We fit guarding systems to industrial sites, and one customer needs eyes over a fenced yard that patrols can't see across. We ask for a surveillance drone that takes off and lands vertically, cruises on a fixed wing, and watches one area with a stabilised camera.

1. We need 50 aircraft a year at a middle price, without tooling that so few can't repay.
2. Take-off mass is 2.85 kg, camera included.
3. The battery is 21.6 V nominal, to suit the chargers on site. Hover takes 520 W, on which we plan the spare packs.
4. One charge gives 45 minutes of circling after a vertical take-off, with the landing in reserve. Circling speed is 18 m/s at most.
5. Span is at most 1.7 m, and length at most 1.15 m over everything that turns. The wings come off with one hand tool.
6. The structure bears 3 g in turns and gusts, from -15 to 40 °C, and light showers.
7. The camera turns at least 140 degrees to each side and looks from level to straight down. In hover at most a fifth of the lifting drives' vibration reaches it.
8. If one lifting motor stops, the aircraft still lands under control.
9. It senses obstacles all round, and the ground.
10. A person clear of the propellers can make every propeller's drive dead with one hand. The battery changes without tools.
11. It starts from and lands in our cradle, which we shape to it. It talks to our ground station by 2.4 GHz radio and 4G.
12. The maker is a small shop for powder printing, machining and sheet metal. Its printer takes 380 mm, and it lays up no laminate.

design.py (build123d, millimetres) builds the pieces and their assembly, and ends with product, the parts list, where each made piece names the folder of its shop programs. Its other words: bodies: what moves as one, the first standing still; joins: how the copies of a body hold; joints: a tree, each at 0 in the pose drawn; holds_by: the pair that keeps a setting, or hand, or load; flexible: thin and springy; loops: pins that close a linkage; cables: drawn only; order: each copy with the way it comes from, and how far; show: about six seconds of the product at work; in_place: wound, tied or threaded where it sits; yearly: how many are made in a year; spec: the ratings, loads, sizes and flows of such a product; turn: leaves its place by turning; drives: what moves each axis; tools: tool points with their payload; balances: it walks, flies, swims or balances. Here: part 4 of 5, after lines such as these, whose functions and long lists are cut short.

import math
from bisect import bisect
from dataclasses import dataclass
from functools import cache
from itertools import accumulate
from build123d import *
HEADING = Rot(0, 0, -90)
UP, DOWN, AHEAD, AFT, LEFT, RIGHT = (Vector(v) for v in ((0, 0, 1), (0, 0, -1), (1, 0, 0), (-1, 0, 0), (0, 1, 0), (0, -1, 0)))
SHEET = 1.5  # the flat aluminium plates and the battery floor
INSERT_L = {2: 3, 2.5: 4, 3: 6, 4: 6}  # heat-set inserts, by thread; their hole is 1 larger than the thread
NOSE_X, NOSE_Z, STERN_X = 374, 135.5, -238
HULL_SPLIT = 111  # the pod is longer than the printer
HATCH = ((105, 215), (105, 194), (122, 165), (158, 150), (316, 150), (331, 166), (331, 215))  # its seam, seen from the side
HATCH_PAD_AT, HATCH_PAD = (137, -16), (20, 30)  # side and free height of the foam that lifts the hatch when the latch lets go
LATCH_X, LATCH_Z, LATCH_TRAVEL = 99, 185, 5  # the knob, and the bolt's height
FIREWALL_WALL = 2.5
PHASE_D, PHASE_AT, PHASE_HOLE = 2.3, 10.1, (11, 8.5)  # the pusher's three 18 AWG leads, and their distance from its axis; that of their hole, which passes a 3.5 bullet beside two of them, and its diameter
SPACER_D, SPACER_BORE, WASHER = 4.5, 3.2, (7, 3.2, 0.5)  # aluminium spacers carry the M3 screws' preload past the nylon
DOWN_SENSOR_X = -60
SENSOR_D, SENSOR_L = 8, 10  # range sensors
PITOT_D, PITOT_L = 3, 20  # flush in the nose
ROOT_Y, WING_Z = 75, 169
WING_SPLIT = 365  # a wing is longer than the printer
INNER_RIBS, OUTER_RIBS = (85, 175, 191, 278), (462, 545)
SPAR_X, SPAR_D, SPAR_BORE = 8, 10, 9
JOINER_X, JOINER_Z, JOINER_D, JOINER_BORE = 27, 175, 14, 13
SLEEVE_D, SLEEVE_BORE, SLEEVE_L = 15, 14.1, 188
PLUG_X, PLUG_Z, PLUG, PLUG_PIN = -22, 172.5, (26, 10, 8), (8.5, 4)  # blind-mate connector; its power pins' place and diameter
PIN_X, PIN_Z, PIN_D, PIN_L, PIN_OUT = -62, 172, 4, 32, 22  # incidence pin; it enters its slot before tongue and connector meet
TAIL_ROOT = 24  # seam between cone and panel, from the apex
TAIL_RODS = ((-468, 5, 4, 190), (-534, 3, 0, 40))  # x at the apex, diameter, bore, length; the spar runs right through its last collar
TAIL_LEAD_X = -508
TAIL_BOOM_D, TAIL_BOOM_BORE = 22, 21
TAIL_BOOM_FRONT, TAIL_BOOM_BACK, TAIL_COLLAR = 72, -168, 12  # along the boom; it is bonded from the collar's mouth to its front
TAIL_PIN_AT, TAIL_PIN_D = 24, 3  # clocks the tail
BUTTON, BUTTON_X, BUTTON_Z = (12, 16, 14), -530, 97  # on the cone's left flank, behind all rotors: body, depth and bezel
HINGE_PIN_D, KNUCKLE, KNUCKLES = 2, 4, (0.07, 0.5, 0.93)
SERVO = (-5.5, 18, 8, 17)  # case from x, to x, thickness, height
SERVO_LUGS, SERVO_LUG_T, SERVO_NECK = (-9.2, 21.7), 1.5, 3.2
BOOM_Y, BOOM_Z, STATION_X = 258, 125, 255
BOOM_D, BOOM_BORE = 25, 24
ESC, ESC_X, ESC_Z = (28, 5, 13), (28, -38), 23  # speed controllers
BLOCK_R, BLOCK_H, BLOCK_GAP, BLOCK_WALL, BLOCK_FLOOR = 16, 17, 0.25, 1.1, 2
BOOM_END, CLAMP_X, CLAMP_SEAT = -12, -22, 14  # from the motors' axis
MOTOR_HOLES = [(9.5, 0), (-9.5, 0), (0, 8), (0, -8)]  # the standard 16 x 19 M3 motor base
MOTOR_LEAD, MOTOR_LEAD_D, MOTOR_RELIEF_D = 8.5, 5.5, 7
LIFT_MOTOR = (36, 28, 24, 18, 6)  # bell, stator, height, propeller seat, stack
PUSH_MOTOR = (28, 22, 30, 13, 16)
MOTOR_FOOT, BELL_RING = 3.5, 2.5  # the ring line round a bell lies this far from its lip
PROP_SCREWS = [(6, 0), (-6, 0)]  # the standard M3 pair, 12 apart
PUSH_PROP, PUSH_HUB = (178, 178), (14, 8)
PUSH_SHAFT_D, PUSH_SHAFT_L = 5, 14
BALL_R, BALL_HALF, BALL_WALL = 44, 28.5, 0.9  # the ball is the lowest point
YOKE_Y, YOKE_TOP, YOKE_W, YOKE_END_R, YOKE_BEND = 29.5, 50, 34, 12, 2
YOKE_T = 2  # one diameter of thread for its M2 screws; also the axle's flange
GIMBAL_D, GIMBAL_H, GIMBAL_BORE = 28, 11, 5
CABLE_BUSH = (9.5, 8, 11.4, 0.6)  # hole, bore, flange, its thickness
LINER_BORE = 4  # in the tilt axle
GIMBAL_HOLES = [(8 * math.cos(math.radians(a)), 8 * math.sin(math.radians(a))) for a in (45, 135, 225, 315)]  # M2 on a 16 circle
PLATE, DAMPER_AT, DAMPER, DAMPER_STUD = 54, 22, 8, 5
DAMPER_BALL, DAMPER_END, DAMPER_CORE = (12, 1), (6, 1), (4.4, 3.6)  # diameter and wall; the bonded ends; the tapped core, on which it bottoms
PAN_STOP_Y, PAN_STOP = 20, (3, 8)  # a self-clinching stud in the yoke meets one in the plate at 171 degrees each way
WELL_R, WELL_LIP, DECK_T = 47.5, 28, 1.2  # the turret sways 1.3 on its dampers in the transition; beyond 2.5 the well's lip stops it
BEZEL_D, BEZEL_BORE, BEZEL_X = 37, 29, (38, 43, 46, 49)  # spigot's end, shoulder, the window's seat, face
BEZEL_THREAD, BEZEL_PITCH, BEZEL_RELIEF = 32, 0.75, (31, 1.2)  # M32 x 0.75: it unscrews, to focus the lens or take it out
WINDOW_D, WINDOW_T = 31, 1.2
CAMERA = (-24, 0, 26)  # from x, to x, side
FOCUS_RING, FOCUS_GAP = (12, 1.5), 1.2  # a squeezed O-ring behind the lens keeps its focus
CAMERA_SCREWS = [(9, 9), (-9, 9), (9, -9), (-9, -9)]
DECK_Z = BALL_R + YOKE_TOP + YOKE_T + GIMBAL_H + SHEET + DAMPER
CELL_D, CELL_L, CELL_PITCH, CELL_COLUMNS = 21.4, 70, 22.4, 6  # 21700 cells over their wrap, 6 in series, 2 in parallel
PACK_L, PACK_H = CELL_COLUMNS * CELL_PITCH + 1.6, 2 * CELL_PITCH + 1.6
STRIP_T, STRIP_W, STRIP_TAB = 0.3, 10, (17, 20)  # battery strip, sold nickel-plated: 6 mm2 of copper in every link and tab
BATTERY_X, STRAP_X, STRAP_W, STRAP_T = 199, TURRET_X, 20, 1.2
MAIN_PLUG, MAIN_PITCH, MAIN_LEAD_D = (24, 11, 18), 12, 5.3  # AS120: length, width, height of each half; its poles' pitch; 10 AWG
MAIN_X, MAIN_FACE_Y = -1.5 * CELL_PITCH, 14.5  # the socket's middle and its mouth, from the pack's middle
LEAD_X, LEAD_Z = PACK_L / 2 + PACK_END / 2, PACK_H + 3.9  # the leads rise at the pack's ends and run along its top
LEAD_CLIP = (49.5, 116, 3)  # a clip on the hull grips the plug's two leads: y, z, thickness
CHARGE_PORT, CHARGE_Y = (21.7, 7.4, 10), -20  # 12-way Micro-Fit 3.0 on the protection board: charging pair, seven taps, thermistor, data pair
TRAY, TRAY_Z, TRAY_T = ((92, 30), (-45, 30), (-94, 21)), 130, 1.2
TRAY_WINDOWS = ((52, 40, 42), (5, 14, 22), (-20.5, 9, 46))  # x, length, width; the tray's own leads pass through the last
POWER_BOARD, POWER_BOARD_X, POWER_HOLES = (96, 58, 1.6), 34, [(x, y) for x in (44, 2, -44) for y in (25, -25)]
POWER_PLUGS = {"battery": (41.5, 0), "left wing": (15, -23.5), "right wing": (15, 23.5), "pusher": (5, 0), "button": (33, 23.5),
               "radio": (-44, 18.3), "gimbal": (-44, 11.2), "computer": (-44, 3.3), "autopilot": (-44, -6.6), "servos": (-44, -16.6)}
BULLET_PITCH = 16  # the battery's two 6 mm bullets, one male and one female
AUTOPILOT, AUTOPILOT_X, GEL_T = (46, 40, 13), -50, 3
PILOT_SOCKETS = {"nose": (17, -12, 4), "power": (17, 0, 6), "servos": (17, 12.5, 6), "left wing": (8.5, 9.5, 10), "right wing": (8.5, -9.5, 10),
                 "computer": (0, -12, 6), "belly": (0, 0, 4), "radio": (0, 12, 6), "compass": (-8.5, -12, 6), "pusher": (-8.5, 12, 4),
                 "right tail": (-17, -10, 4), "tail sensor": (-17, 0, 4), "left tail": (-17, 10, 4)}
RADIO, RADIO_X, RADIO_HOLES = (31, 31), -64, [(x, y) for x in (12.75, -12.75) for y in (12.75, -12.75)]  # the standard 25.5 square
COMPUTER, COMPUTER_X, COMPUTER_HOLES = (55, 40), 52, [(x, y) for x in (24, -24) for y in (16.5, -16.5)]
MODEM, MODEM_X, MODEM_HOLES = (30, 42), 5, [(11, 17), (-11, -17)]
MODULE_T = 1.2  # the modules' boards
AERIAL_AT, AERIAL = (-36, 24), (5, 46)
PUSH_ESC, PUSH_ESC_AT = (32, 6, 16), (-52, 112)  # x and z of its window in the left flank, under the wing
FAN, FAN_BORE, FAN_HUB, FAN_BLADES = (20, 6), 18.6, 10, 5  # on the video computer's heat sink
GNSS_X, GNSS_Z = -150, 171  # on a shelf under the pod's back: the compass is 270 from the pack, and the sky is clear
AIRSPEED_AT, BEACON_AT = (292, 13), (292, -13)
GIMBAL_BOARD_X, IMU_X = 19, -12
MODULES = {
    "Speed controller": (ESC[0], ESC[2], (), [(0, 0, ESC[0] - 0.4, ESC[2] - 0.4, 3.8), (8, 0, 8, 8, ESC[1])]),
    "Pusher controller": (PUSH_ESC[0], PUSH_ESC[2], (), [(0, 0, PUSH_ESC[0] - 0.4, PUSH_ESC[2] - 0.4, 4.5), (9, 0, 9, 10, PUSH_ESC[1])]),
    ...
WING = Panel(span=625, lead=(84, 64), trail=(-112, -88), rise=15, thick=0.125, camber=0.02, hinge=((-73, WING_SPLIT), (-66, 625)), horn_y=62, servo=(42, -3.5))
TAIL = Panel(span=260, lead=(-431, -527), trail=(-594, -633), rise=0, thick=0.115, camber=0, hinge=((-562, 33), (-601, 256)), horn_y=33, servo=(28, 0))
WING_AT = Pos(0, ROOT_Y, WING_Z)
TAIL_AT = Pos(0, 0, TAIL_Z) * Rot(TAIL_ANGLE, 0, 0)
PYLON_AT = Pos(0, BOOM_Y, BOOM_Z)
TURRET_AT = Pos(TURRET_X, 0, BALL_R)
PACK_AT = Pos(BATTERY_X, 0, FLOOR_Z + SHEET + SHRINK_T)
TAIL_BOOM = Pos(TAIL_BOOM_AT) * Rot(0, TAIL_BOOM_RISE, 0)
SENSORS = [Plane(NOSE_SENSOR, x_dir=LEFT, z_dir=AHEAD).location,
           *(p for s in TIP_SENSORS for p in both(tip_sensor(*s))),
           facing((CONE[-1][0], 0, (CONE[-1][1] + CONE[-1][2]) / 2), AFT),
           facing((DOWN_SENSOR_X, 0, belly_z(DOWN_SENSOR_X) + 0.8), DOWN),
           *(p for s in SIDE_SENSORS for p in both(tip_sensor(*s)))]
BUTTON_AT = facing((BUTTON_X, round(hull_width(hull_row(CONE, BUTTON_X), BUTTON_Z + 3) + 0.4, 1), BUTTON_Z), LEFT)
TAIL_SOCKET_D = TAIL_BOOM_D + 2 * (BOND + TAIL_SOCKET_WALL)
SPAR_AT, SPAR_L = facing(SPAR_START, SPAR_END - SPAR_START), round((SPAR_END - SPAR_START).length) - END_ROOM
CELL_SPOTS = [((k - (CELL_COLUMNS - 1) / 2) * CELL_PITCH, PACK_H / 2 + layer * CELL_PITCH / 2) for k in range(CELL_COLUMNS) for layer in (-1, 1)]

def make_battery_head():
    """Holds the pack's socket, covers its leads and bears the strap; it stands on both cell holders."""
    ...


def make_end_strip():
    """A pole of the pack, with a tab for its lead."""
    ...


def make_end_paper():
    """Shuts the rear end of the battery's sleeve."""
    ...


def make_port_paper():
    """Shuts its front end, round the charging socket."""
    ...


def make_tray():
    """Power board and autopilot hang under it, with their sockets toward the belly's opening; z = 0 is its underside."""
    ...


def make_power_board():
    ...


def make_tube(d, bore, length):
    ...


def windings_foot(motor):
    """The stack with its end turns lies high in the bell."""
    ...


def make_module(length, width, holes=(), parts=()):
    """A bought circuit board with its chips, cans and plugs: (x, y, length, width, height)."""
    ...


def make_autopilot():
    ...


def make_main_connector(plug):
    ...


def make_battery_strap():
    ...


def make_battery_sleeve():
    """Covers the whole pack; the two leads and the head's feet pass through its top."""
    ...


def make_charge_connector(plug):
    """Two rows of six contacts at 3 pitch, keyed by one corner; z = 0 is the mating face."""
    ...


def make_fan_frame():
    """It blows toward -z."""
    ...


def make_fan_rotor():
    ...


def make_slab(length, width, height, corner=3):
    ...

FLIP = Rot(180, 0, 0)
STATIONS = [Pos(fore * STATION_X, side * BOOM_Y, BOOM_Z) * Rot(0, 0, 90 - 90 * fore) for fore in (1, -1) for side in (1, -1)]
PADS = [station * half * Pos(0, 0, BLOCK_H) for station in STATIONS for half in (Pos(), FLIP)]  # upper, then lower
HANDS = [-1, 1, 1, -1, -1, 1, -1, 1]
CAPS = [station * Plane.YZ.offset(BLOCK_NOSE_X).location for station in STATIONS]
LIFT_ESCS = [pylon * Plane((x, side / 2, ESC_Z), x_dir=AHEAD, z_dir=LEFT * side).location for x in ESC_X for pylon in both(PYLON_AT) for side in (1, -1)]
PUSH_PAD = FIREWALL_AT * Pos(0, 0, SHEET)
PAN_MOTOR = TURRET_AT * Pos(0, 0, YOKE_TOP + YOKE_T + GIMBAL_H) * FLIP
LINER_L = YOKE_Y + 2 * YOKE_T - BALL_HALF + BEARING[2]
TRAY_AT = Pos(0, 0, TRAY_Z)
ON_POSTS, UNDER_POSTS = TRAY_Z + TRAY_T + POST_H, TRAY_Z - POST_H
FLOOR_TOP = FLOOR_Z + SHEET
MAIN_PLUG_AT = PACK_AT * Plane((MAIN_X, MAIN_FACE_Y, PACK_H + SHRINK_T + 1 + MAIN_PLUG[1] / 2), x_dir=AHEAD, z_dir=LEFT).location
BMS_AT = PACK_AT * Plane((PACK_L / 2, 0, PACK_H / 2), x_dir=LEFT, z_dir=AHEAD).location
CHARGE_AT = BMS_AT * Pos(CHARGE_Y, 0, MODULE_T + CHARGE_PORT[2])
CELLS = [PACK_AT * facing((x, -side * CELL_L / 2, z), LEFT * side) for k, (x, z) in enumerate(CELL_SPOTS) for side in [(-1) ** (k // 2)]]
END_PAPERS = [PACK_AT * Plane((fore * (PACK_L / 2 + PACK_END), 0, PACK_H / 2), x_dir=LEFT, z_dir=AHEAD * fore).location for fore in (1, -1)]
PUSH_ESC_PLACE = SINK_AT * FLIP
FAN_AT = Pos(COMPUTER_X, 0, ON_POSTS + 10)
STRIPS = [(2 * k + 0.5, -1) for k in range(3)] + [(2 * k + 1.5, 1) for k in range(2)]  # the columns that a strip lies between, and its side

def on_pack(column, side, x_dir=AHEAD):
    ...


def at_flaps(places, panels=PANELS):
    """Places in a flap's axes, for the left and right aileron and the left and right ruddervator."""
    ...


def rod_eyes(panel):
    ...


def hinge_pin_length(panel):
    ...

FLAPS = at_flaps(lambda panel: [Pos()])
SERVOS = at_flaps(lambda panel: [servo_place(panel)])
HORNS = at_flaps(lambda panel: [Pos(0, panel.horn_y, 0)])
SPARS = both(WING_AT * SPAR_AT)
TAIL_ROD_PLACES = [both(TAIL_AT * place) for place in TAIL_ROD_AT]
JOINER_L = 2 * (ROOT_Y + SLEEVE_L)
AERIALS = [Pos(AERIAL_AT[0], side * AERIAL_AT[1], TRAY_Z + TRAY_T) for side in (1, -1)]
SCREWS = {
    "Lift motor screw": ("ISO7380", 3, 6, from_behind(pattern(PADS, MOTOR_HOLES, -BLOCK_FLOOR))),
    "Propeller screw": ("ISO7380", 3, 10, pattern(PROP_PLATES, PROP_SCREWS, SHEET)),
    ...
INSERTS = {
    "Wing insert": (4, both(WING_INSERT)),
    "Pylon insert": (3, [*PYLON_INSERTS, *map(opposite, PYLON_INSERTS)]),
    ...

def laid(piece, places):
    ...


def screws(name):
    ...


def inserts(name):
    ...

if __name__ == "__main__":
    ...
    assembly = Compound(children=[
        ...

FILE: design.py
        *laid(make_end_strip(), [on_pack(0, 1, AFT), on_pack(CELL_COLUMNS - 1, 1)]),  # End strip
        HEADING * BMS_AT * make_module(*MODULES["Battery protection board"]),  # Battery protection board-1
        HEADING * CHARGE_AT * make_charge_connector(plug=False),  # Charging socket-1
        HEADING * CHARGE_AT * make_charge_connector(plug=True),  # Monitor plug-1
        HEADING * END_PAPERS[0] * make_port_paper(),  # Port paper-1
        HEADING * END_PAPERS[1] * make_end_paper(),  # End paper-1
        HEADING * PACK_AT * make_battery_sleeve(),  # Battery sleeve-1
        HEADING * PACK_AT * make_battery_head(),  # Battery head-1
        HEADING * PACK_AT * Pos(STRAP_X - BATTERY_X, 0, 0) * make_battery_strap(),  # Battery strap-1
        HEADING * MAIN_PLUG_AT * make_main_connector(plug=False),  # Battery socket-1
        HEADING * MAIN_PLUG_AT * make_main_connector(plug=True),  # Battery plug-1
        HEADING * Pos(GNSS_X, 0, GNSS_Z) * make_module(*MODULES["Satellite receiver"]),  # Satellite receiver-1
        HEADING * Pos(*AIRSPEED_AT, FLOOR_TOP) * make_module(*MODULES["Airspeed sensor"]),  # Airspeed sensor-1
        HEADING * Pos(*BEACON_AT, FLOOR_TOP) * make_module(*MODULES["Identification beacon"]),  # Identification beacon-1

        HEADING * TRAY_AT * make_tray(),  # Avionics tray-1
        HEADING * Pos(POWER_BOARD_X, 0, UNDER_POSTS) * FLIP * make_power_board(),  # Power board-1
        HEADING * Pos(AUTOPILOT_X, 0, TRAY_Z) * FLIP * make_slab(AUTOPILOT[0] - 10, AUTOPILOT[1] - 8, GEL_T),  # Gel pad-1
        HEADING * Pos(AUTOPILOT_X, 0, TRAY_Z - GEL_T) * FLIP * make_autopilot(),  # Autopilot-1
        HEADING * Pos(RADIO_X, 0, ON_POSTS) * make_module(*MODULES["Radio"]),  # Radio-1
        HEADING * Pos(COMPUTER_X, 0, ON_POSTS) * make_module(*MODULES["Video computer"]),  # Video computer-1
        HEADING * FAN_AT * make_fan_frame(),  # Fan frame-1
        HEADING * FAN_AT * make_fan_rotor(),  # Fan rotor-1
        HEADING * Pos(MODEM_X, 0, ON_POSTS) * make_module(*MODULES["Modem"]),  # Modem-1
        *laid(make_tube(AERIAL[0], 0, AERIAL[1]), AERIALS),  # Aerial

        *screws("Lift motor screw"),  # Lift motor screw
        *screws("Propeller screw"),  # Propeller screw
        *screws("Cap screw"),  # Cap screw
        *screws("Clamp bolt"),  # Clamp bolt
        *screws("Pylon bolt"),  # Pylon bolt
        *screws("Wing bolt"),  # Wing bolt
        *screws("Pusher motor screw"),  # Pusher motor screw
        *screws("Cowl screw"),  # Cowl screw
        *screws("Belly screw"),  # Belly screw
        *screws("Tray screw"),  # Tray screw
        *screws("Servo screw"),  # Servo screw
        *screws("Damper screw"),  # Damper screw
        *screws("Stator screw"),  # Stator screw
        *screws("Rotor screw"),  # Rotor screw
        *screws("Axle screw"),  # Axle screw
        *screws("Cheek screw"),  # Cheek screw
        *screws("Camera screw"),  # Camera screw
        *screws("Lid screw"),  # Lid screw
        *screws("Sink screw"),  # Sink screw
        *screws("Upper board screw"),  # Upper board screw
        *screws("Lower board screw"),  # Lower board screw
        *inserts("Wing insert"),  # Wing insert
        *inserts("Pylon insert"),  # Pylon insert
        *inserts("Tray insert"),  # Tray insert
        *inserts("Belly insert"),  # Belly insert
        *inserts("Cowl insert"),  # Cowl insert
        *inserts("Servo insert"),  # Servo insert
    ])


# ---- The product

def shop(vector):
    """A point or direction of the aircraft, in the shop's frame."""
    return [round(v, 4) for v in (HEADING * Pos(vector)).position]


def z_of(place):
    return Plane(place).z_dir


def y_of(place):
    return Plane(place).y_dir


def x_of(place):
    return Plane(place).x_dir


def copies(name, *numbers):
    return [f"{name}-{n}" for n in numbers]


def lot(name, size, index=0):
    """The copies of the index-th set of that size."""
    return copies(name, *range(index * size + 1, (index + 1) * size + 1))


def made(folder, material, finish):
    return {"folder": folder, "material": material, "finish": finish}


def bought(name, finish, grams, material=None, threads=None):
    return {"bought": name, "finish": finish, "grams": round(grams, 2), **({"material": material} if material else {}), **({"threads": threads} if threads else {})}


def carbon(d, bore, length, finish="#26282b plastic", work=""):
    kind = f"tube {d:g} x {bore:g}" if bore else f"rod {d:g}"
    return bought(f"carbon fibre {kind}, cut to {length:g}{work}", finish, math.pi / 4 * (d**2 - bore**2) * length * 1.55e-3, "carbon fibre")


def spacer(length):
    return bought(f"aluminium spacer {SPACER_D} x {SPACER_BORE} x {length:g}", "aluminium", math.pi / 4 * (SPACER_D**2 - SPACER_BORE**2) * length * 2.7e-3, "aluminium")


def tapped(d, pitch, spots, z0, z1):
    return [{"male": False, "d": d, "pitch": pitch, "from": [x, y, z0], "to": [x, y, z1]} for x, y in spots]


def bezel_thread(male):
    return [{"male": male, "d": BEZEL_THREAD, "pitch": BEZEL_PITCH, "from": [0, 0, -BEZEL_RELIEF[1] * male], "to": [0, 0, BEZEL_X[0] - BEZEL_X[1]]}]


def hinge(name, on, moves, at, axis, limits=None):
    return {"name": name, "type": "hinge", "on": on, "moves": moves, "at": shop(at), "axis": shop(axis), **({"range": limits} if limits else {})}


def put(names, way, travel, **more):
    return {"put": [names] if isinstance(names, str) else names, "from": shop(way), "travel": travel, **more}


def first(*names):
    return {"put": list(names)}


def group(name, *steps):
    return {"group": name, "steps": list(steps)}

def drive_in(name, *numbers):
    """Screws or inserts go in along their axes; those that share a direction share a step."""
    places, travel = (SCREWS[name][3], SCREWS[name][2] + (52 if name == "Pylon bolt" else 12)) if name in SCREWS else (INSERTS[name][1], 18)
    steps = {}
    for n in numbers or range(1, len(places) + 1):
        steps.setdefault(tuple(shop(z_of(places[n - 1]))), []).append(f"{name}-{n}")
    return [{"put": names, "from": list(way), "travel": travel} for way, names in steps.items()]


SIDES = ("Left", "Right")
OUT = (LEFT, RIGHT)
ROTOR_NAMES = [f"{station} {level} rotor" for station in ("front left", "front right", "rear left", "rear right") for level in ("upper", "lower")]
PROP_NAMES = [f"{'CCW' if hand > 0 else 'CW'} propeller-{HANDS[:k + 1].count(hand)}" for k, hand in enumerate(HANDS)]
FLAP_NAMES = ["left aileron", "right aileron", "left ruddervator", "right ruddervator"]
FLAP_COPIES = [f"{name.capitalize()}-1" for name in FLAP_NAMES]
FLAP_HOSTS = [f"{side} {panel}-1" for panel in ("outer wing", "tail panel") for side in SIDES]
FLAP_PINS = lot("Aileron hinge pin", 2) + lot("Ruddervator hinge pin", 2)
FLAP_RODS = lot("Aileron pushrod", 2) + lot("Ruddervator pushrod", 2)
FLAP_COVERS = [f"{side} {panel} servo cover-1" for panel in ("wing", "tail") for side in SIDES]
FLAP_THROWS = (20, 20, 25, 25)
ARM_EYES, HORN_EYES = (at_flaps(lambda panel: [Pos(rod_eyes(panel)[k])]) for k in (1, 0))


def lift_station(k):
    """Motors onto the block's halves, on the bench."""
    steps = []
    for n, half in ((2 * k + 1, "Upper block"), (2 * k + 2, "Lower block")):
        motor = [f"Lift motor {part}-{n}" for part in ("base", "windings", "bell")]
        steps.append(group(f"motor half {n}", first(f"{half}-{k + 1}"), put(motor, z_of(PADS[n - 1]), 30), *drive_in("Lift motor screw", *range(4 * n - 3, 4 * n + 1))))
    return steps


def lift_boom(side):
    stations = (side, side + 2)
    washers = [{"put": [name], "path": [shop(way * 12), shop(UP * 25)]} for name, way in zip(lot("Pylon washer", 2, side), (AFT, AHEAD))]
    steps = [first(f"{SIDES[side]} pylon-1"), *washers, put(f"Lift boom-{side + 1}", AHEAD, 340)]
    for k in stations:
        steps += [put(f"@motor half {2 * k + 1}", UP, 30), put(f"@motor half {2 * k + 2}", DOWN, 30), *drive_in("Clamp bolt", k + 1),
                  put(f"End cap-{k + 1}", z_of(CAPS[k]), 10), *drive_in("Cap screw", *range(4 * k + 1, 4 * k + 5))]
    steps.append(put(lot("Speed controller", 2, side) + lot("Speed controller", 2, side + 2), UP, 45))  # plugged to the motors' leads above the pylon's open top
    return [*lift_station(stations[0]), *lift_station(stations[1]), group(f"boom {side + 1}", *steps)]


def flap_steps(k):
    """The flap on its pin, then servo, cover and pushrod. An aileron's pin comes from the tip, a ruddervator's from the root."""
    place, n = FLAPS[k], k + 1
    outward, down = y_of(place) * (-1) ** k, -z_of(place)
    return [put(FLAP_COPIES[k], -x_of(place), 30), put(FLAP_PINS[k], outward if k < 2 else -outward, 320 if k < 2 else 275),
            put(f"Horn-{n}", down, 15), put([f"Servo case-{n}", f"Servo arm-{n}"], down, 25), put(FLAP_COVERS[k], down, 25), *drive_in("Servo screw", 2 * n - 1, 2 * n),
            put(FLAP_RODS[k], outward, 9), put(lot("Keeper", 2, k), -outward, 5)]


def flap_host(k):
    return [first(FLAP_HOSTS[k]), *drive_in("Servo insert", 2 * k + 1, 2 * k + 2)]


def wing(side):
    """The three sections are bonded before the aileron goes in."""
    n, hand, along = side + 1, SIDES[side], z_of(SPARS[side])
    return [group(f"outer wing {n}", *flap_host(side)), group(f"wing tip {n}", first(f"{hand} wing tip-1"), *sensors(side + 2, side + 4)),
            group(f"wing {n}", first(f"{hand} inner wing-1"), *drive_in("Pylon insert", 2 * n - 1, 2 * n), put(f"Wing sleeve-{n}", -OUT[side], SLEEVE_L + 5),
                  put([f"Incidence pin-{n}", f"Wing plug-{n}"], -OUT[side], 20), put(f"Spar-{n}", along, WING_SPLIT + 5), put(f"@outer wing {n}", along, 275), put(f"@wing tip {n}", along, 15), *flap_steps(side))]


def tail(side):
    n, along = side + 1, z_of(TAIL_ROD_PLACES[0][side])
    return [put([f"Tail spar-{n}", f"Tail rod-{n}"], along, 40), put(f"@tail panel {n}", along, 175)]


def propeller(k):
    way = z_of(PADS[k])
    return [put(PROP_NAMES[k], way, 15), put(f"Propeller plate-{k + 1}", way, 10), *drive_in("Propeller screw", 2 * k + 1, 2 * k + 2)]


def sensors(*numbers):
    return [put(f"Range sensor-{n}", z_of(SENSORS[n - 1]), 25) for n in numbers]


GREY, DARK, BLACK, ANODISED = "#3b3d41 paint", "#2a2b2e paint", "#1f2022 paint", "#26272a anodised aluminium"
LIFT_UNIT, PUSH_UNIT = "outrunner motor 2806, 500 rpm/V, 6S, 12 A, 250 W, leads with bullet plugs", "outrunner motor 2216, 900 rpm/V, 6S, 20 A, 400 W, leads with bullet plugs"
SERVO_UNIT, GIMBAL_UNIT = "digital wing servo 8 mm, 6 V, 0.3 N m, metal gears, with arm and plug", "hollow-shaft gimbal motor 2204 with magnetic encoder, 12 V, 0.8 A"
FAN_UNIT, CHARGE_CONNECTOR = "axial fan 20 x 20 x 6, 5 V 0.4 W, 2.5 m3/h", "Micro-Fit 3.0 connector, 12 ways, 5 A"
LATCH_UNIT, WING_CONNECTOR = "spring hatch latch, 3 mm bolt", "blind-mate connector, 2 x 60 A and 10 signals"
BUS_PAIRS = [(f"Bus strip-{k + 1}", cell) for k, (column, _) in enumerate(STRIPS) for cell in copies("Cell", *range(int(column) * 2 + 1, int(column) * 2 + 5))]
END_PAIRS = [(f"End strip-{k + 1}", cell) for k, column in enumerate((0, CELL_COLUMNS - 1)) for cell in lot("Cell", 2, column)]
HATCH_PIVOT = (HATCH[-1][0], 0, 167.5)

# ---- Cables
# The minus pole's tab is soldered to the protection board, and the black lead begins behind the board's 125 A fuse, so that all the current passes it and nothing but a short cuts the flight's supply.
# The pack is charged at 5 A by its 12-way socket, through the board's own fuse and switch, which a high cell or the thermistor opens; the socket also shows the charger every tap.
# In flight the monitor plug sits in that socket, and the board reports each cell and the temperature to the autopilot on the nose's bus:
#   21.6 V    power board's switch > XT60 > 12 AWG pair > each wing's 60 A connector > four 20 A controllers in the pylon > three phases to each lift motor (12 A peak, 48 A a wing)
#   21.6 V    power board's switch > XT30 > 16 AWG pair > 30 A controller on its heat sink > three 18 AWG phases to the pusher (20 A peak; it loses 4 W then, and runs 37 K over the air)
#   5 V 3.5 A   autopilot (0.7 A), and through it the eleven range sensors, beacon, satellite receiver and airspeed sensor; the payload's converter stands by behind a diode
#   5.1 V 3.5 A video computer > fan, modem, camera (1.9 A, 2.8 in a burst)
#   6 V 3.5 A   the autopilot's servo rail > four servos (0.6 A each at stall), through the wing connectors and the tail boom
#   12 V 3.5 A  radio; 2 A fuse > gimbal controller > pan and tilt motors (0.8 A each) with their encoders, and the camera's inertial sensor
# Each converter has a fuse of its own, and each outlet a plug of its own kind: JST ZH for the radio, PH for the gimbal, XH for the computer, XA for the servos; 4-way PH for the autopilot, 4-way ZH for the button.
# The computer commands the gimbal controller. The autopilot reads the shunt's amplifier and commands the nine controllers, whose inputs are isolated.
# The latching arming button holds the power board's switch on: released, or with its lead broken, all nine controllers are dead, whatever the autopilot does.
# A cable that is drawn alone is a sleeved bundle with its supply, return and signals, or a motor's three phases; the small plugs at servos, controllers and sensors aren't drawn

def lead(d, corners, finish="black rubber", bodies=("airframe",)):
    """A cable along straight runs with round bends. bodies: what holds each corner; the last holds the rest."""
    corners = [Vector(c) for c in corners]
    ways = [(b - a).normalized() for a, b in zip(corners, corners[1:])]
    holder = [bodies[min(k, len(bodies) - 1)] for k in range(len(corners))]
    through = [(holder[0], corners[0], ways[0])]
    for body, corner, before, after in zip(holder[1:], corners[1:], ways, ways[1:]):
        back = 3.2 * d * math.tan(math.radians(before.get_angle(after)) / 2)
        through += [(body, corner - before * back, before), (body, corner + after * back, after)][back < 0.01:]
    through.append((holder[-1], corners[-1], ways[-1]))
    return {"d": d, "finish": finish, "through": [[body, shop(at), shop(way)] for body, at, way in through]}


def pair(d, corners, finish="black rubber"):
    """A cable on the left, and its image on the right."""
    return [lead(d, [(x, side * y, z) for x, y, z in corners], finish) for side in (1, -1)]


def servo_cores(corners, d=1.1):
    """Supply with signal, and the return beside it, to the left servo and to the right one."""
    return [cable for side, finish in ((1, RED), (-1, "black rubber")) for cable in pair(d, [Vector(c) + Vector(1, 0, k > 0) * side * d / 2 for k, c in enumerate(corners)], finish)]


def hop(start, end, z, *between):
    """From one plug to another, by way of the height z."""
    return [start, (*start[:2], z), *((*p, z)[:3] for p in between), (*end[:2], z), end]


def power(plug, dx=0.0, dy=0.0):
    """A plug of the power board, which hangs face down."""
    x, y = POWER_PLUGS[plug]
    return (POWER_BOARD_X + x + dx, dy - y, UNDER_POSTS - POWER_BOARD[2])


def pilot(socket):
    x, y, _ = PILOT_SOCKETS[socket]
    return (AUTOPILOT_X + x, y, TRAY_Z - GEL_T - AUTOPILOT[2] + 2)


def through_tray(start, low, y, high, end, *between):
    """From a socket under the tray, up through its window, to a plug on top."""
    return [*hop(start, (TRAY_WINDOWS[2][0] - 2.3, y, high), low, *between), (*end[:2], high), end]


def point(place, x=0.0, y=0.0, z=0.0):
    return tuple((place * Pos(x, y, z)).position)


def in_wing(x, y):
    return tuple(WING.middle(x, y - ROOT_Y) + WING_AT.position)


def along_wing(x):
    """From the left wing's plug to the pylon's bay; two bows give the slack to lower the pylon and reach its plugs."""
    ribs = [ROOT_Y + y for y in (14, *INNER_RIBS[:2])]
    bows = [p for a, b in zip(ribs, ribs[1:]) for p in (in_wing(x, a + 9), in_wing(x - SLACK_BOW, (a + b) / 2), in_wing(x, b - 9))]
    return [(x, ROOT_Y + PLUG[1], PLUG_Z), (x, ribs[0] + 9, PLUG_Z), *bows[1:]]


def servo_lead(panel, at):
    """The last run to a servo's foot."""
    foot = panel.horn_y - SERVO_NECK - SERVO[3]
    return [point(at * panel.frame, panel.servo[0] + 6, y, panel.servo[1]) for y in (foot - 9, foot)]


def in_tail_boom(y, z):
    return [point(TAIL_BOOM, x, y, z) for x in (TAIL_BOOM_FRONT + 12, TAIL_BOOM_BACK - 8)]


def in_turret(*corners):
    return [point(TURRET_AT, *c) for c in corners]


def sensor_back(k):
    return [point(SENSORS[k], z=-SENSOR_L - run) for run in (8, 0)]


def to_nose(y):
    """From the computer's front socket, over the tray's beam and under the battery floor."""
    return [*hop((COMPUTER_X + 24, y, TOP_PLUGS), (HULL_SPLIT - 8, y, 108), 147), (140, y, 108)]


def phase_lead(fore, side):
    """From a controller in the left pylon, through the boom, to the upper (1) or lower (-1) motor of the front (1) or rear (-1) station."""
    start = ESC_X[fore < 0] - fore * ESC[0] / 2
    corners = [(start, 2.6, ESC_Z - 0.5), (start - fore * 11, 2.6, ESC_Z - 0.5), (start - fore * 11, 2.6, 0), (start + fore * 20, 6, 0), (fore * (STATION_X + MOTOR_LEAD), MOTOR_LEAD, 0)]
    return [point(PYLON_AT, x, side * y, z) for x, y, z in corners] + [point(PYLON_AT, corners[-1][0], side * MOTOR_LEAD, side * (BLOCK_H + windings_foot(LIFT_MOTOR)))]


def controller_lead(x, side, fore):
    """From the left wing's plug to a controller."""
    y, top = BOOM_Y + 2.4 * side, BOOM_Z + ESC_Z + ESC[2] / 2
    end = [(x, y, top - 2.4), (ESC_X[0] - ESC[0] / 2, y, top - 2.4)] if fore else [(x, y, top)]
    return [*along_wing(x)[:-1], in_wing(x, BOOM_Y - 22), (x, y, in_wing(x, y)[2] + 0.5), *end]


def balance_lead(column, side, lane):
    """From the protection board, along the pack's top edge and down between two cells to a strip."""
    x, y, top = point(on_pack(column, side))[0], side * (CELL_L / 2 - 0.35 - 0.65 * lane), POLE_Z + PACK_H / 2 - 0.4
    reach = (CELL_PITCH + STRIP_W if column > 0 else STRIP_W + 2) / 2
    return lead(0.6, [(BMS_FACE - MODULE_T / 2, y, POLE_Z + 11), (BMS_FACE - MODULE_T / 2, y, top), (x, y, top), (x, side * (CELL_L / 2 - 0.1), POLE_Z + reach)], "white rubber")


def pusher_phase(k):
    """One of three (-1, 0, 1), from the controller to the windings; it dips, away from the compass, and so has the slack to take the cowl off."""
    step = PHASE_D + 0.2
    start = [point(PUSH_ESC_PLACE, -12, k * step, z) for z in (4.5, 17)]
    end = [point(PUSH_PAD * Rot(0, 0, 135 - k * math.degrees(step / PHASE_AT)), PHASE_AT, 0, z) for z in (-34, windings_foot(PUSH_MOTOR))]
    return lead(PHASE_D, [*start, (-130, 14 + k, 116 + k * step), (-175, 8 + 2 * k * step, 130 + k * step), *end])


def on_battery(*corners):
    return [point(PACK_AT, *c) for c in corners]


RED = "red rubber"
BALANCE_TAPS = [(4.5, -1, 0), (2.5, -1, 1), (0.5, -1, 2), (3.5, 1, 0), (1.5, 1, 1), (-0.6, 1, 2)]  # column, side, lane; the last is the plus pole's tab
POLE_Z, PLUS_Z, SLACK_BOW = PACK_AT.position.Z + PACK_H / 2, LEAD_Z - 6.4 * MAIN_LEAD_D - 0.1, 26
BMS_FACE, BMS_TOP, SOCKET_BACK = BATTERY_X + PACK_L / 2 + MODULE_T, PACK_H / 2 + 10, ROOT_Y - PLUG[1]
RADIO_PLUG, TOP_PLUGS, NOSE_PLUGS = ON_POSTS + 5.5, ON_POSTS + 5, FLOOR_TOP + 5
BEACON_PLUG, AIRSPEED_PLUG = BEACON_AT[0] - 9.5, AIRSPEED_AT[0] - 7.5
OVER_BALL, OVER_PLATE = BALL_R + 2.2, DECK_Z - BALL_R - 4  # in the turret's axes
ARM_ROOM = YOKE_Y + YOKE_T + 7
CABLES = [
    # Battery
    lead(MAIN_LEAD_D, on_battery((-LEAD_X, CELL_L / 2, PLUS_Z), (-LEAD_X, 0, PLUS_Z), (-LEAD_X, 0, LEAD_Z), (MAIN_X - MAIN_PLUG[0] / 2, 0, LEAD_Z)), RED),
    lead(MAIN_LEAD_D, on_battery((LEAD_X, 0, BMS_TOP), (LEAD_X, 0, LEAD_Z), (MAIN_X + MAIN_PLUG[0] / 2, 0, LEAD_Z))),
    *(balance_lead(column, side, lane) for column, side, lane in BALANCE_TAPS),
    lead(1.2, on_battery((-PACK_L / 2 - 1.5, CELL_L / 2, BMS_TOP - 5), (-PACK_L / 2 - 1.5, 22, BMS_TOP - 5), (-PACK_L / 2 - 1.5, 22, PACK_H - 0.65),  # the charging path's plus, 22 AWG
                         (PACK_L / 2 + 0.7, 22, PACK_H - 0.65), (PACK_L / 2 + 0.7, 22, BMS_TOP)), RED),
    lead(1.5, [point(CHARGE_AT, z=CHARGE_PORT[2] - 3), point(CHARGE_AT, z=26), (BEACON_AT[0] + 12, -8, 133), *((BEACON_PLUG, BEACON_AT[1] - 4, z) for z in (132, NOSE_PLUGS))], "grey rubber"),
    *(lead(MAIN_LEAD_D, [point(MAIN_PLUG_AT, x, 0, MAIN_PLUG[2]), *hop(point(MAIN_PLUG_AT, x, 0, LEAD_CLIP[0] - MAIN_FACE_Y), power("battery", 0, side * BULLET_PITCH / 2), z, (110, side * BULLET_PITCH / 2))], finish)
      for side, z, finish in ((1, 99, RED), (-1, 92, "black rubber")) for x in [-side * MAIN_PITCH / 2]),
    # Wings
    *(cable for side, z, finish in ((-1, 95, RED), (1, 89, "black rubber")) for x in [PLUG_X - side * PLUG_PIN[0]] for cable in
      pair(4.5, [*hop(power("left wing", 3.6 * side), (x, 40, PLUG_Z), z), (x, SOCKET_BACK, PLUG_Z)], finish)),
    *pair(3, [*hop(pilot("left wing"), (PLUG_X, 40, PLUG_Z), 103), (PLUG_X, SOCKET_BACK, PLUG_Z)], "grey rubber"),
    *(cable for x, side, fore in ((-14.4, -1, True), (-18, 1, True), (-26, -1, False), (-29.6, 1, False)) for cable in pair(3.4, controller_lead(x, side, fore), RED)),
    *(cable for fore in (1, -1) for side in (1, -1) for cable in pair(3.4, phase_lead(fore, side))),
    *servo_cores([*along_wing(PLUG_X), in_wing(PLUG_X, ROOT_Y + WING_SPLIT + 6), *servo_lead(WING, WING_AT)]),
    # The wing tips' range sensors share a bus; their leads pass over the servo
    *(cable for k, x in ((1, PLUG_X + 0.8), (3, PLUG_X - 0.8)) for cable in
      pair(1.5, [*(Vector(p) + UP * 3.3 for p in (*along_wing(x), in_wing(x, ROOT_Y + WING_SPLIT), in_wing(x, ROOT_Y + WING.span - 15))), *sensor_back(k)], "grey rubber")),
    # Pusher and tail
    *(lead(3, [*hop(power("pusher", 0, -2.5 * side), (-10, -2 * side, 0), 99)[:2], (-10, -2 * side, 84), (-42 - 3 * side, 8 - 2 * side, 84), *(point(PUSH_ESC_PLACE, 5.5 - 2 * side, -2, z) for z in (24, PUSH_ESC[1]))], finish)
      for side, finish in ((1, RED), (-1, "black rubber"))),
    lead(1.2, [*hop(pilot("pusher"), (-56, 26, 0), 107)[:2], *(point(PUSH_ESC_PLACE, -4, -5, z) for z in (14, 4.5))], "grey rubber"),
    *(pusher_phase(k) for k in (-1, 0, 1)),
    *servo_cores([*hop(pilot("left tail"), (-130, 4.5, 0), 109)[:-1], *in_tail_boom(4.5, 0), *(point(TAIL_AT, TAIL_LEAD_X, y) for y in (6, TAIL_ROOT + 6)), *servo_lead(TAIL, TAIL_AT)]),
    lead(1.5, [*hop(pilot("tail sensor"), (-125, 0, 0), 104)[:-1], *in_tail_boom(-4.5, -4), (BUTTON_X, -3, 88.5), *sensor_back(5)], "grey rubber"),
    *pair(1, [*(Vector(p) + LEFT * 1.35 for p in sensor_back(5)[::-1]), (-560, 2, 110), (-542, 2, 110), *(point(SENSORS[9], z=-run) for run in (15.5, 10))], "grey rubber"),  # on to the sensors in the cone's flanks, over their sockets
    lead(1.8, [*hop(power("button"), (-120, -3, 0), 80, (-30, -14))[:-1], *in_tail_boom(4.5, -4), (BUTTON_X + 30, -8, BUTTON_Z - 2), (BUTTON_X, -8, BUTTON_Z), point(BUTTON_AT, z=-BUTTON[1])], RED),
    lead(2, [*hop(pilot("compass"), (-110, -12, 0), 102)[:-1], (-122, -8, GNSS_Z + 11), (GNSS_X + 10.4, 0, GNSS_Z + 12), (GNSS_X + 10.4, 0, GNSS_Z + 5)], "grey rubber"),
    lead(1.5, [*hop(pilot("belly"), (-15, -9, 0), 92)[:-1], (-15, -24, 92), (-45, -22, 92), (DOWN_SENSOR_X, 0, 90), sensor_back(6)[1]], "grey rubber"),  # with a loop, so that the cover comes off
    # Avionics: these are plugged on the bench, and keep within the tray's outline
    lead(2, hop(power("autopilot"), pilot("power"), 108), RED),
    lead(2, hop(power("servos"), pilot("servos"), 108), RED),
    lead(2, through_tray(power("radio"), 110, -13, 148, (RADIO_X + 13, -3, RADIO_PLUG)), RED),
    lead(2, through_tray(power("computer"), 110, -3.3, 148, (COMPUTER_X - 24, -7, TOP_PLUGS)), RED),
    lead(1.5, through_tray(pilot("radio"), 110, 21, 147, (RADIO_X + 13, 3, RADIO_PLUG), (-40, 21)), "grey rubber"),
    lead(1.5, through_tray(pilot("computer"), 110, -21, 151, (COMPUTER_X - 24, -3, TOP_PLUGS), (-40, -21)), "grey rubber"),
    lead(1.5, hop((RADIO_X + 13, 0, RADIO_PLUG), (COMPUTER_X - 24, 1.5, TOP_PLUGS), 151), "grey rubber"),
    lead(1.2, [point(FAN_AT, FAN[0] / 2, -7, 1), point(FAN_AT, 24, -7, 1), (COMPUTER_X + 24, -7, TOP_PLUGS)], RED),
    lead(1.5, hop((COMPUTER_X - 24, 7, TOP_PLUGS), (MODEM_X + 12, 3.5, TOP_PLUGS), 147), "grey rubber"),
    lead(1.2, [*hop((RADIO_X - 4, 10, ON_POSTS + 7), (AERIAL_AT[0] - 10, AERIAL_AT[1], 0), 148)[:-1], (AERIAL_AT[0] - AERIAL[0] / 2, AERIAL_AT[1], 145)]),
    lead(1.2, [*hop((MODEM_X, -11, ON_POSTS + 3.8), (AERIAL_AT[0] + 16, -AERIAL_AT[1] - 1, 0), 144)[:-1], (AERIAL_AT[0] + AERIAL[0] / 2, -AERIAL_AT[1], 144)]),
    # The nose: one bus runs to the airspeed sensor, and on from there to the beacon and the range sensors; and the pitot's hose
    lead(2, [*hop(pilot("nose"), (0, -36, 0), 104)[:-1], (60, -44, 126), (200, -44, 126), (AIRSPEED_PLUG - 4, -42, 137), *((AIRSPEED_PLUG, AIRSPEED_AT[1], z) for z in (137, NOSE_PLUGS))], "grey rubber"),
    lead(1.5, hop((BEACON_PLUG, BEACON_AT[1], NOSE_PLUGS), (AIRSPEED_PLUG, AIRSPEED_AT[1] - 4, NOSE_PLUGS), 132), "grey rubber"),
    lead(1.5, [*hop((AIRSPEED_PLUG, AIRSPEED_AT[1] + 4, NOSE_PLUGS), (310, 0, 0), 132, (302, 22))[:-1], *sensor_back(0)], "grey rubber"),
    *pair(1, [*(Vector(p) + LEFT * 1.35 for p in sensor_back(0)[::-1]), *sensor_back(7)], "grey rubber"),
    lead(3, [*hop((AIRSPEED_AT[0] + 4, AIRSPEED_AT[1], FLOOR_TOP + 7), (NOSE_X - PITOT_L - 14, 0, 0), NOSE_Z + 3.5)[:-1], (NOSE_X - PITOT_L, 0, NOSE_Z)], "clear"),
    # The turret: leads twist in the hollow axle and the pan motor's hollow shaft
    lead(1.5, [*hop(power("gimbal"), (140, -4, 0), 106, (10, -15), (110, -15))[:-1], *in_turret((-WELL_R - 8, -4, OVER_PLATE), (0, -9, OVER_PLATE), (GIMBAL_BOARD_X - 3, -10, OVER_PLATE - 1.6))], RED),
    lead(1.2, [*to_nose(4), *in_turret((-WELL_R - 8, 4, OVER_PLATE), (0, 7, OVER_PLATE), (GIMBAL_BOARD_X - 3, 8, OVER_PLATE - 1.6))], "grey rubber"),  # its command
    lead(1.2, in_turret((0, GIMBAL_D / 2, OVER_PLATE - 7.5), (0, 19, OVER_PLATE - 7.5), (0, 19, OVER_PLATE + 1.2), (GIMBAL_BOARD_X - 3, 10, OVER_PLATE - 1.6))),
    lead(1.2, in_turret((0, YOKE_Y, 3.3), (0, ARM_ROOM + 0.5, 3.3), (0, ARM_ROOM - 3, 25), (0, YOKE_Y - 4, 39.6), (1, 10, OVER_BALL), (1, 0.9, OVER_BALL), (1, 0.9, OVER_PLATE + 1), (GIMBAL_BOARD_X - 3.5, 2, OVER_PLATE - 1.6)),
         bodies=("turret",) * 6 + ("airframe",)),
    lead(1.2, in_turret((IMU_X - 4.5, -4, CAMERA[2] / 2 + 2.6), (IMU_X - 4.5, -17.5, CAMERA[2] / 2 + 2.6), (1.2, -17.5, 0), (1.2, -ARM_ROOM - 0.5, 0), (1.2, 3 - ARM_ROOM, 25), (1.2, 4 - YOKE_Y, 39.6), (1, -10, OVER_BALL),
                        (1, -0.9, OVER_BALL), (1, -0.9, OVER_PLATE + 1), (GIMBAL_BOARD_X - 3.5, -2, OVER_PLATE - 1.6)), "grey rubber", ("camera",) * 3 + ("turret",) * 5 + ("airframe",)),
    lead(1.5, [*in_turret((-1, -CAMERA[2] / 2, 0), (-1, -ARM_ROOM - 0.5, 0), (-1, 3 - ARM_ROOM, 25), (-1, 4 - YOKE_Y, 39.6), (-1.1, -10, OVER_BALL), (-1.1, 0, OVER_BALL), (-1.1, 0, OVER_PLATE), (-WELL_R - 8, 0, OVER_PLATE)),
               *to_nose(0)[::-1]], "grey rubber", ("camera",) + ("turret",) * 5 + ("airframe",)),
]

product = {
    "name": "VTOL surveillance drone",
    "yearly": 50,
    "pieces": {
        **{name: made(name.lower().replace(" ", "_"), "PA12", GREY) for name in (
            "Centre hull", "Forward hull", "Hatch", "Cowl", "Belly cover", "Tail cone",
            *(f"{side} {piece}" for side in SIDES for piece in ("inner wing", "outer wing", "wing tip", "aileron", "wing servo cover", "tail panel", "ruddervator", "tail servo cover", "pylon")))},
        **{name: made(name.lower().replace(" ", "_"), "PA12", DARK) for name in ("Left cheek", "Right cheek", "Ball shell", "Ball lid")},
        **{name: made(name.lower().replace(" ", "_"), "PA12", "grey plastic") for name in ("Avionics tray", "Cell holder", "Battery head", "Battery stop")},
        **{name: made(name.lower().replace(" ", "_"), "aluminium 6061-T6", ANODISED) for name in ("Upper block", "Lower block", "Spinner nut")},
        "Bezel": {**made("bezel", "aluminium 6061-T6", ANODISED), "threads": bezel_thread(male=True)},
        **{name: made(name.lower().replace(" ", "_"), "aluminium 5052-H32", ANODISED) for name in ("End cap", "Propeller plate", "Firewall", "Horn")},
        "Turret plate": made("turret_plate", "aluminium 5052-H32", "aluminium"),
        "Yoke": made("yoke", "aluminium 5052-H32", ANODISED),
        "Bezel seat": {**made("bezel_seat", "aluminium 6061-T6", "aluminium"), "threads": bezel_thread(male=False)},
        "Tilt axle": made("tilt_axle", "aluminium 6061-T6", "aluminium"),
        "Aileron pushrod": made("aileron_pushrod", "stainless steel 304", "stainless steel"),
        "Ruddervator pushrod": made("ruddervator_pushrod", "stainless steel 304", "stainless steel"),
        "Bus strip": made("bus_strip", "copper", "nickel"),
        "End strip": made("end_strip", "copper", "nickel"),
        "End paper": made("end_paper", "card", "#3f6b5a paper"),  # fish paper
        "Port paper": made("port_paper", "card", "#3f6b5a paper"),
        "Trim weight": made("trim_weight", "brass C360", "brass"),
        "Battery floor": made("battery_floor", "phenolic laminate", "#3a2f28 plastic"),
        "Power board": made("power_board", "FR4", "green plastic"),

        "Spar": carbon(SPAR_D, SPAR_BORE, SPAR_L),
        "Centre sleeve": carbon(SLEEVE_D, SLEEVE_BORE, 2 * ROOT_Y, work=", chamfered"),
        "Wing sleeve": carbon(SLEEVE_D, SLEEVE_BORE, SLEEVE_L, work=", chamfered"),
        "Joiner": carbon(JOINER_D, JOINER_BORE, JOINER_L, work=", chamfered"),
        "Lift boom": carbon(BOOM_D, BOOM_BORE, 2 * (STATION_X + BOOM_END), "#303235 plastic", ", drilled and slotted to order"),
        "Tail boom": carbon(TAIL_BOOM_D, TAIL_BOOM_BORE, TAIL_BOOM_FRONT - TAIL_BOOM_BACK, "#303235 plastic", ", drilled to order"),
        "Tail spar": carbon(*TAIL_RODS[0][1:]),
        "Tail rod": carbon(*TAIL_RODS[1][1:]),
        "Aileron hinge pin": carbon(HINGE_PIN_D, 0, hinge_pin_length(WING)),
        "Ruddervator hinge pin": carbon(HINGE_PIN_D, 0, hinge_pin_length(TAIL)),
        "Tail pin": carbon(TAIL_PIN_D, 0, TAIL_SOCKET_D),
        "Pylon washer": bought("large or penny washer ISO7093 M3, 9 x 0.8, zinc steel", "zinc steel", 0.35, "mild steel"),
        "Firewall spacer": spacer(FIREWALL_WALL),
        "Firewall washer": {"bought": "ISO7089 M3", "finish": "stainless steel"},
        "Pan stop": {"bought": f"STUD M{PAN_STOP[0]}x{PAN_STOP[1]}"},
        "Focus ring": {"bought": "ORING {}x{}".format(*FOCUS_RING)},
        "Incidence pin": carbon(PIN_D, 0, PIN_L, work=", chamfered"),
        "Lift motor base": bought(LIFT_UNIT, BLACK, 8, "aluminium", tapped(3, 0.5, MOTOR_HOLES, 0, MOTOR_FOOT)),
        "Lift motor windings": bought(LIFT_UNIT, "copper", 19, "copper"),
        "Lift motor bell": bought(LIFT_UNIT, DARK, 21, "aluminium", tapped(3, 0.5, PROP_SCREWS, LIFT_MOTOR[2], LIFT_MOTOR[2] - 4.5)),
        "CCW propeller": bought("carbon propeller 11 x 4.5, anticlockwise", "#303235 plastic", 10, "carbon fibre"),
        "CW propeller": bought("carbon propeller 11 x 4.5, clockwise", "#303235 plastic", 10, "carbon fibre"),
        "Pusher motor base": bought(PUSH_UNIT, BLACK, 8, "aluminium", tapped(3, 0.5, MOTOR_HOLES, 0, MOTOR_FOOT)),
        "Pusher motor windings": bought(PUSH_UNIT, "copper", 32, "copper"),
        "Pusher motor bell": bought(PUSH_UNIT, DARK, 28, "aluminium", [{"male": True, "d": PUSH_SHAFT_D, "pitch": 0.8, "from": [0, 0, PUSH_MOTOR[2] + PUSH_SHAFT_L], "to": [0, 0, PUSH_MOTOR[2] + PUSH_HUB[1] - 2]}]),
        "Pusher propeller": bought("carbon propeller 7 x 7, pusher", "#303235 plastic", 6, "carbon fibre"),
        "Speed controller": bought("brushless speed controller 6S, 20 A, with brake, opto-isolated input and bullet sockets", "black plastic", 6),
        "Pusher controller": bought("brushless speed controller 6S, 30 A, with brake, opto-isolated input and bullet sockets", "black plastic", 9),
        "Heat sink": bought("extruded aluminium heat sink 44 x 20 x 5.5, five fins, with two screw ears", ANODISED, 3.8, "aluminium"),
        "Fan frame": bought(FAN_UNIT, "black plastic", 2),
        "Fan rotor": bought(FAN_UNIT, "dark grey plastic", 1.3),
        "Servo case": bought(SERVO_UNIT, "black plastic", 7.5),
        "Servo arm": bought(SERVO_UNIT, "black plastic", 0.5),
        "Keeper": bought("push-on pushrod keeper 1.5", "stainless steel", 0.06, "stainless steel"),
        "Gimbal motor stator": bought(GIMBAL_UNIT, BLACK, 14, "aluminium", tapped(2, 0.4, GIMBAL_HOLES, 0, 3.2)),
        "Gimbal motor rotor": bought(GIMBAL_UNIT, BLACK, 10, "aluminium", tapped(2, 0.4, GIMBAL_HOLES, GIMBAL_H, GIMBAL_H - 3.2)),
        "Damper": bought("hollow silicone gimbal damper ball 12 x 8, 50 Shore A, 1.2 N/mm, bonded M2.5 stud and thread", "black rubber", 1, None,
                         [{"male": True, "d": 2.5, "pitch": 0.45, "from": [0, 0, 0], "to": [0, 0, -DAMPER_STUD]}, *tapped(2.5, 0.45, [(0, 0)], DAMPER, DAMPER - DAMPER_CORE[1])]),
        "Damper nut": {"bought": "ISO10511 M2.5"},

        **{f"{name} cable bush": bought(f"ribbed nylon bush for a {CABLE_BUSH[0]} hole in {sheet} sheet", "black plastic", 0.07, "nylon") for name, sheet in (("Plate", SHEET), ("Yoke", YOKE_T))},
        "Axle cable bush": bought(f"nylon sleeve {GIMBAL_BORE} x {LINER_BORE}, cut to {LINER_L:g}", "white plastic", 0.08, "nylon"),
        "Bearing inner ring": {"bought": "BEARING 688"},
        "Bearing outer ring": {"bought": "BEARING 688"},
        "Camera": bought("camera module 20 MP, 5 V 1.5 W, S-mount", "black plastic", 18, None,
                         [*({"male": False, "d": 2, "pitch": 0.4, "from": [CAMERA[0], y, z], "to": [CAMERA[0] + 4, y, z]} for y, z in CAMERA_SCREWS),
                          {"male": False, "d": 12, "pitch": 0.5, "from": [CAMERA[1], 0, 0], "to": [CAMERA[1] - 6, 0, 0]}]),
        "Lens": bought("lens 90 degrees, M12 x 0.5", "black plastic", 18, None, [{"male": True, "d": 12, "pitch": 0.5, "from": [0, 0, 0], "to": [0, 0, -4]}]),
        "Window": bought(f"coated glass window {WINDOW_D} x {WINDOW_T}", "clear", 2.3, "glass"),
        "Gimbal controller": bought("two-axis gimbal controller board, 12 V", "green plastic", 4),
        "Camera inertial sensor": bought("inertial sensor board, 3.3 V", "green plastic", 1),
        "Cell": bought("lithium-ion power cell 21700, 3.6 V, 5 Ah, 60 A", "#2f6fb0 plastic", 69, "steel"),
        "Cell ring": bought("self-adhesive fish-paper insulating ring, 21 x 10 x 0.3", "#3f6b5a paper", 0.08, "card"),
        "Battery protection board": bought("6S protection and balancing board: 125 A fuse in series with the outlet, fused and switched 5 A charging port, thermistor, cell monitor", "green plastic", 10),
        "Charging socket": bought(CHARGE_CONNECTOR + ", board socket", "black plastic", 1.6),
        "Monitor plug": bought(CHARGE_CONNECTOR + ", plug", "black plastic", 1),
        "Battery sleeve": {**bought("adhesive-lined PVC shrink sleeve", "#2f6fb0 plastic", 9, "PVC"), "flexible": True},
        "Battery strap": bought("hook-and-loop battery strap, 20 wide", "black fabric", 4, "fabric"),
        "Battery socket": bought("AS120 anti-spark connector, 120 A, angled socket", "yellow plastic", 9),
        "Battery plug": bought("AS120 anti-spark connector, 120 A, plug", "yellow plastic", 9),
        "Wing socket": bought(WING_CONNECTOR + ", socket", "black plastic", 5),
        "Socket cushion": bought(f"self-adhesive foam tape 1.6 x {PLUG[1]}, wound round the socket", "grey foam", 0.1, "foam"),
        "Wing plug": bought(WING_CONNECTOR + ", plug", "black plastic", 5),
        "Autopilot": bought("autopilot with two inertial sensors and barometer, 5 V 2 W", "#55585c plastic", 24),
        "Gel pad": bought("self-adhesive damping pad, 3 thick", "grey foam", 1.5, "foam"),
        "Radio": bought("2.4 GHz data and video radio, 12 V 4 W", "green plastic", 12),
        "Video computer": bought("video computer with heat sink, 5 V 5 W", "green plastic", 24),
        "Modem": bought("4G modem, 5 V 2.5 W", "green plastic", 8),
        "Aerial": bought("sleeve dipole aerial", "black plastic", 2),
        "Satellite receiver": bought("satellite receiver with compass, 5 V 0.3 W", "green plastic", 9),
        "Airspeed sensor": bought("differential pressure airspeed sensor, 5 V", "green plastic", 3),
        "Identification beacon": bought("remote identification beacon, 5 V 0.3 W", "green plastic", 3),
        "Pitot tube": bought("pitot tube 3 x 20", "black paint", 0.3, "aluminium"),
        "Range sensor": bought("time-of-flight range sensor 8 mm, 65 degrees, 5 V 0.1 W", "black plastic", 1),
        "Arming button": bought("latching two-pole push button 12 mm, arming and stop", "black plastic", 5),
        "Hatch pad": bought("self-adhesive foam block {0} x {0} x {1}".format(*HATCH_PAD), "grey foam", 0.4, "foam"),
        "Latch case": bought(LATCH_UNIT, "black plastic", 1.5),
        "Latch bolt": bought(LATCH_UNIT, "stainless steel", 1.8, "stainless steel"),
        **{name: {"bought": f"{standard} {'' if standard == 'TAPPING' else 'M'}{d:g}x{length:g}", "finish": "blackened steel" if name == "Cheek screw" else "stainless steel"} for name, (standard, d, length, _) in SCREWS.items()},
        **{name: {"bought": f"INSERT M{d:g}x{INSERT_L[d]}"} for name, (d, _) in INSERTS.items()},
    },
    "bodies": {
        "airframe": ["Centre hull-1"],
        **{name: [f"Lift motor bell-{k + 1}", PROP_NAMES[k], f"Propeller plate-{k + 1}", *lot("Propeller screw", 2, k)] for k, name in enumerate(ROTOR_NAMES)},
        "pusher": ["Pusher motor bell-1", "Pusher propeller-1", "Spinner nut-1"],
        **{name: [FLAP_COPIES[k], f"Horn-{k + 1}"] for k, name in enumerate(FLAP_NAMES)},
        **{f"{name} servo": [f"Servo arm-{k + 1}"] for k, name in enumerate(FLAP_NAMES)},
        **{f"{name} pushrod": [FLAP_RODS[k], *lot("Keeper", 2, k)] for k, name in enumerate(FLAP_NAMES)},
        "turret": ["Yoke-1", "Gimbal motor rotor-1", "Gimbal motor stator-2", "Left cheek-1", "Right cheek-1", "Tilt axle-1", "Bearing inner ring-1", "Axle cable bush-1", "Pan stop-1", *lot("Yoke cable bush", 2),
                   *lot("Rotor screw", 4), *lot("Stator screw", 4, 1), *lot("Axle screw", 2), *lot("Cheek screw", 4)],
        "camera": ["Ball shell-1", "Ball lid-1", "Gimbal motor rotor-2", "Bearing outer ring-1", "Camera-1", "Camera inertial sensor-1", "Lens-1", "Focus ring-1", "Bezel seat-1", "Bezel-1", "Window-1", "Trim weight-1",
                   *lot("Rotor screw", 4, 1), *lot("Camera screw", 4), *lot("Lid screw", 3)],
        "latch": ["Latch bolt-1"],
        "fan": ["Fan rotor-1"],
    },
    "joins": [
        # "glue" is epoxy between shells and tubes; boards, controllers and the gel pad sit on adhesive tape and peel off
        *([name, "Centre hull-1", "glue"] for name in ("Forward hull-1", "Centre sleeve-1", "Latch case-1", "Tail boom-1", "Tail pin-1", "Satellite receiver-1", *lot("Socket cushion", 2))),
        *([f"Wing socket-{n}", f"Socket cushion-{n}", "glue"] for n in (1, 2)),
        *([f"Range sensor-{n}", f"{SIDES[n % 2]} wing tip-1", "glue"] for n in (2, 3, 4, 5)),
        *([name, "Forward hull-1", "glue"] for name in ("Battery floor-1", "Pitot tube-1", *copies("Range sensor", 1, 8, 9))),
        ["Range sensor-7", "Belly cover-1", "glue"],
        *([name, "Tail cone-1", "glue"] for name in ("Tail boom-1", *copies("Range sensor", 6, 10, 11), "Arming button-1", *lot("Tail spar", 2), *lot("Tail rod", 2), *FLAP_HOSTS[2:])),
        # A spar is bonded only in the two collars where inner and outer wing meet, a wing sleeve and a tail spar only at the root; their other collars stay dry
        *([f"{name}-{n}", f"{side} {host}-1", "glue"] for n, side in enumerate(SIDES, 1) for name, host in (
            ("Spar", "inner wing"), ("Spar", "outer wing"), ("Wing sleeve", "inner wing"), ("Incidence pin", "inner wing"), ("Wing plug", "inner wing"),
            ("Tail spar", "tail panel"), ("Tail rod", "tail panel"), ("Lift boom", "pylon"))),
        *([f"{side} outer wing-1", f"{side} {other}-1", "glue"] for side in SIDES for other in ("inner wing", "wing tip")),
        *([pin, host, "glue"] for pin, host in zip(FLAP_PINS, (*(f"{side} wing tip-1" for side in SIDES), *FLAP_HOSTS[2:]))),  # pushed in dry, then held by a drop of silicone at the open end
        *([f"Horn-{k + 1}", flap, "glue"] for k, flap in enumerate(FLAP_COPIES)),
        *([keeper, wire, "press"] for k, wire in enumerate(FLAP_RODS) for keeper in lot("Keeper", 2, k)),
        *([f"Speed controller-{k + 1}", f"{SIDES[k // 2 % 2]} pylon-1", "glue"] for k in range(len(LIFT_ESCS))),
        *([washer, f"{side} pylon-1", "glue"] for k, side in enumerate(SIDES) for washer in lot("Pylon washer", 2, k)),  # a drop keeps it in its nest
        ["Pusher controller-1", "Heat sink-1", "glue"], ["Fan frame-1", "Video computer-1", "glue"],  # heat-conducting epoxy
        *([f"{half} block-{k + 1}", f"Lift boom-{k % 2 + 1}", "clamp"] for k in range(len(STATIONS)) for half in ("Upper", "Lower")),
        *([name, "Avionics tray-1", "glue"] for name in ("Gel pad-1", *lot("Aerial", 2))),
        *([name, "Battery floor-1", "glue"] for name in ("Airspeed sensor-1", "Identification beacon-1", *lot("Battery stop", 2))),
        *([name, holder, "glue"] for holder in lot("Cell holder", 2) for name in (*lot("Cell", len(CELL_SPOTS)), "Battery protection board-1", "Battery sleeve-1", "Battery head-1")),
        ["Battery socket-1", "Battery head-1", "glue"],
        *([f"Cell ring-{n}", f"Cell-{n}", "glue"] for n in range(1, len(CELLS) + 1)),
        *([paper, holder, "glue"] for paper in ("Port paper-1", "End paper-1") for holder in lot("Cell holder", 2)),
        *([strip, cell, "weld"] for strip, cell in BUS_PAIRS + END_PAIRS),
        *([name, "Battery protection board-1", "solder"] for name in ("End strip-2", "Charging socket-1")),
        # The strap closes by hook and loop, and the plugs hold by their contacts' friction: all open by hand
        ["Battery strap-1", "Battery sleeve-1", "tie"], ["Battery strap-1", "Battery floor-1", "tie"], ["Battery plug-1", "Battery socket-1", "press"], ["Monitor plug-1", "Charging socket-1", "press"],
        ["Hatch pad-1", "Hatch-1", "glue"], ["Autopilot-1", "Gel pad-1", "glue"], ["Gimbal controller-1", "Turret plate-1", "glue"], ["Camera inertial sensor-1", "Camera-1", "glue"],
        ["Plate cable bush-1", "Turret plate-1", "press"], ["Yoke cable bush-1", "Yoke-1", "press"], ["Yoke cable bush-2", "Yoke-1", "press"],  # they grip by ribs that aren't drawn
        ["Pan stop-1", "Yoke-1", "press"], ["Pan stop-2", "Turret plate-1", "press"],
        ["Trim weight-1", "Ball shell-1", "glue"], ["Bezel seat-1", "Ball shell-1", "glue"], ["Window-1", "Bezel-1", "glue"], ["Bearing outer ring-1", "Ball lid-1", "glue"], ["Axle cable bush-1", "Tilt axle-1", "glue"],
        ["Bearing inner ring-1", "Tilt axle-1", "press"],  # a push fit with 0.01 of play, so that the axle comes out again
        # The inserts are knurled and melted in
        *([name, f"{host}-1", "press"] for host, names in (
            ("Centre hull", [*lot("Wing insert", 2), *lot("Tray insert", 4), *lot("Belly insert", 4), *lot("Cowl insert", 2)]),
            *((f"{side} inner wing", lot("Pylon insert", 2, k)) for k, side in enumerate(SIDES)),
            *((host[:-2], lot("Servo insert", 2, k)) for k, host in enumerate(FLAP_HOSTS))) for name in names),
    ],
    "joints": [
        *(hinge(name, "airframe", name, pad.position, UP * hand) for name, pad, hand in zip(ROTOR_NAMES, PADS, HANDS)),
        hinge("pusher", "airframe", "pusher", PUSH_PAD.position, AFT),
        *(joint for k, name in enumerate(FLAP_NAMES) for joint in (
            hinge(name, "airframe", name, HORNS[k].position, y_of(FLAPS[k]), [-FLAP_THROWS[k], FLAP_THROWS[k]]),
            hinge(f"{name} servo", "airframe", f"{name} servo", SERVOS[k].position, y_of(FLAPS[k])),
            hinge(f"{name} pushrod", name, f"{name} pushrod", HORN_EYES[k].position, y_of(FLAPS[k])))),
        hinge("fan", "airframe", "fan", FAN_AT.position, UP),
        hinge("pan", "airframe", "turret", PAN_MOTOR.position, UP, [-160, 160]),
        hinge("tilt", "turret", "camera", TURRET_AT.position, RIGHT, [-120, 15]),
        {"name": "latch", "type": "slide", "on": "airframe", "moves": "latch", "at": shop((LATCH_X, 0, LATCH_Z)), "axis": shop(AFT), "range": [0, LATCH_TRAVEL], "holds_by": ["Latch case-1", "Latch bolt-1"]},  # by the spring in its case
    ],
    "loops": [{"between": [f"{name} pushrod", f"{name} servo"], "at": shop(ARM_EYES[k].position), "axis": shop(y_of(FLAPS[k]))} for k, name in enumerate(FLAP_NAMES)],
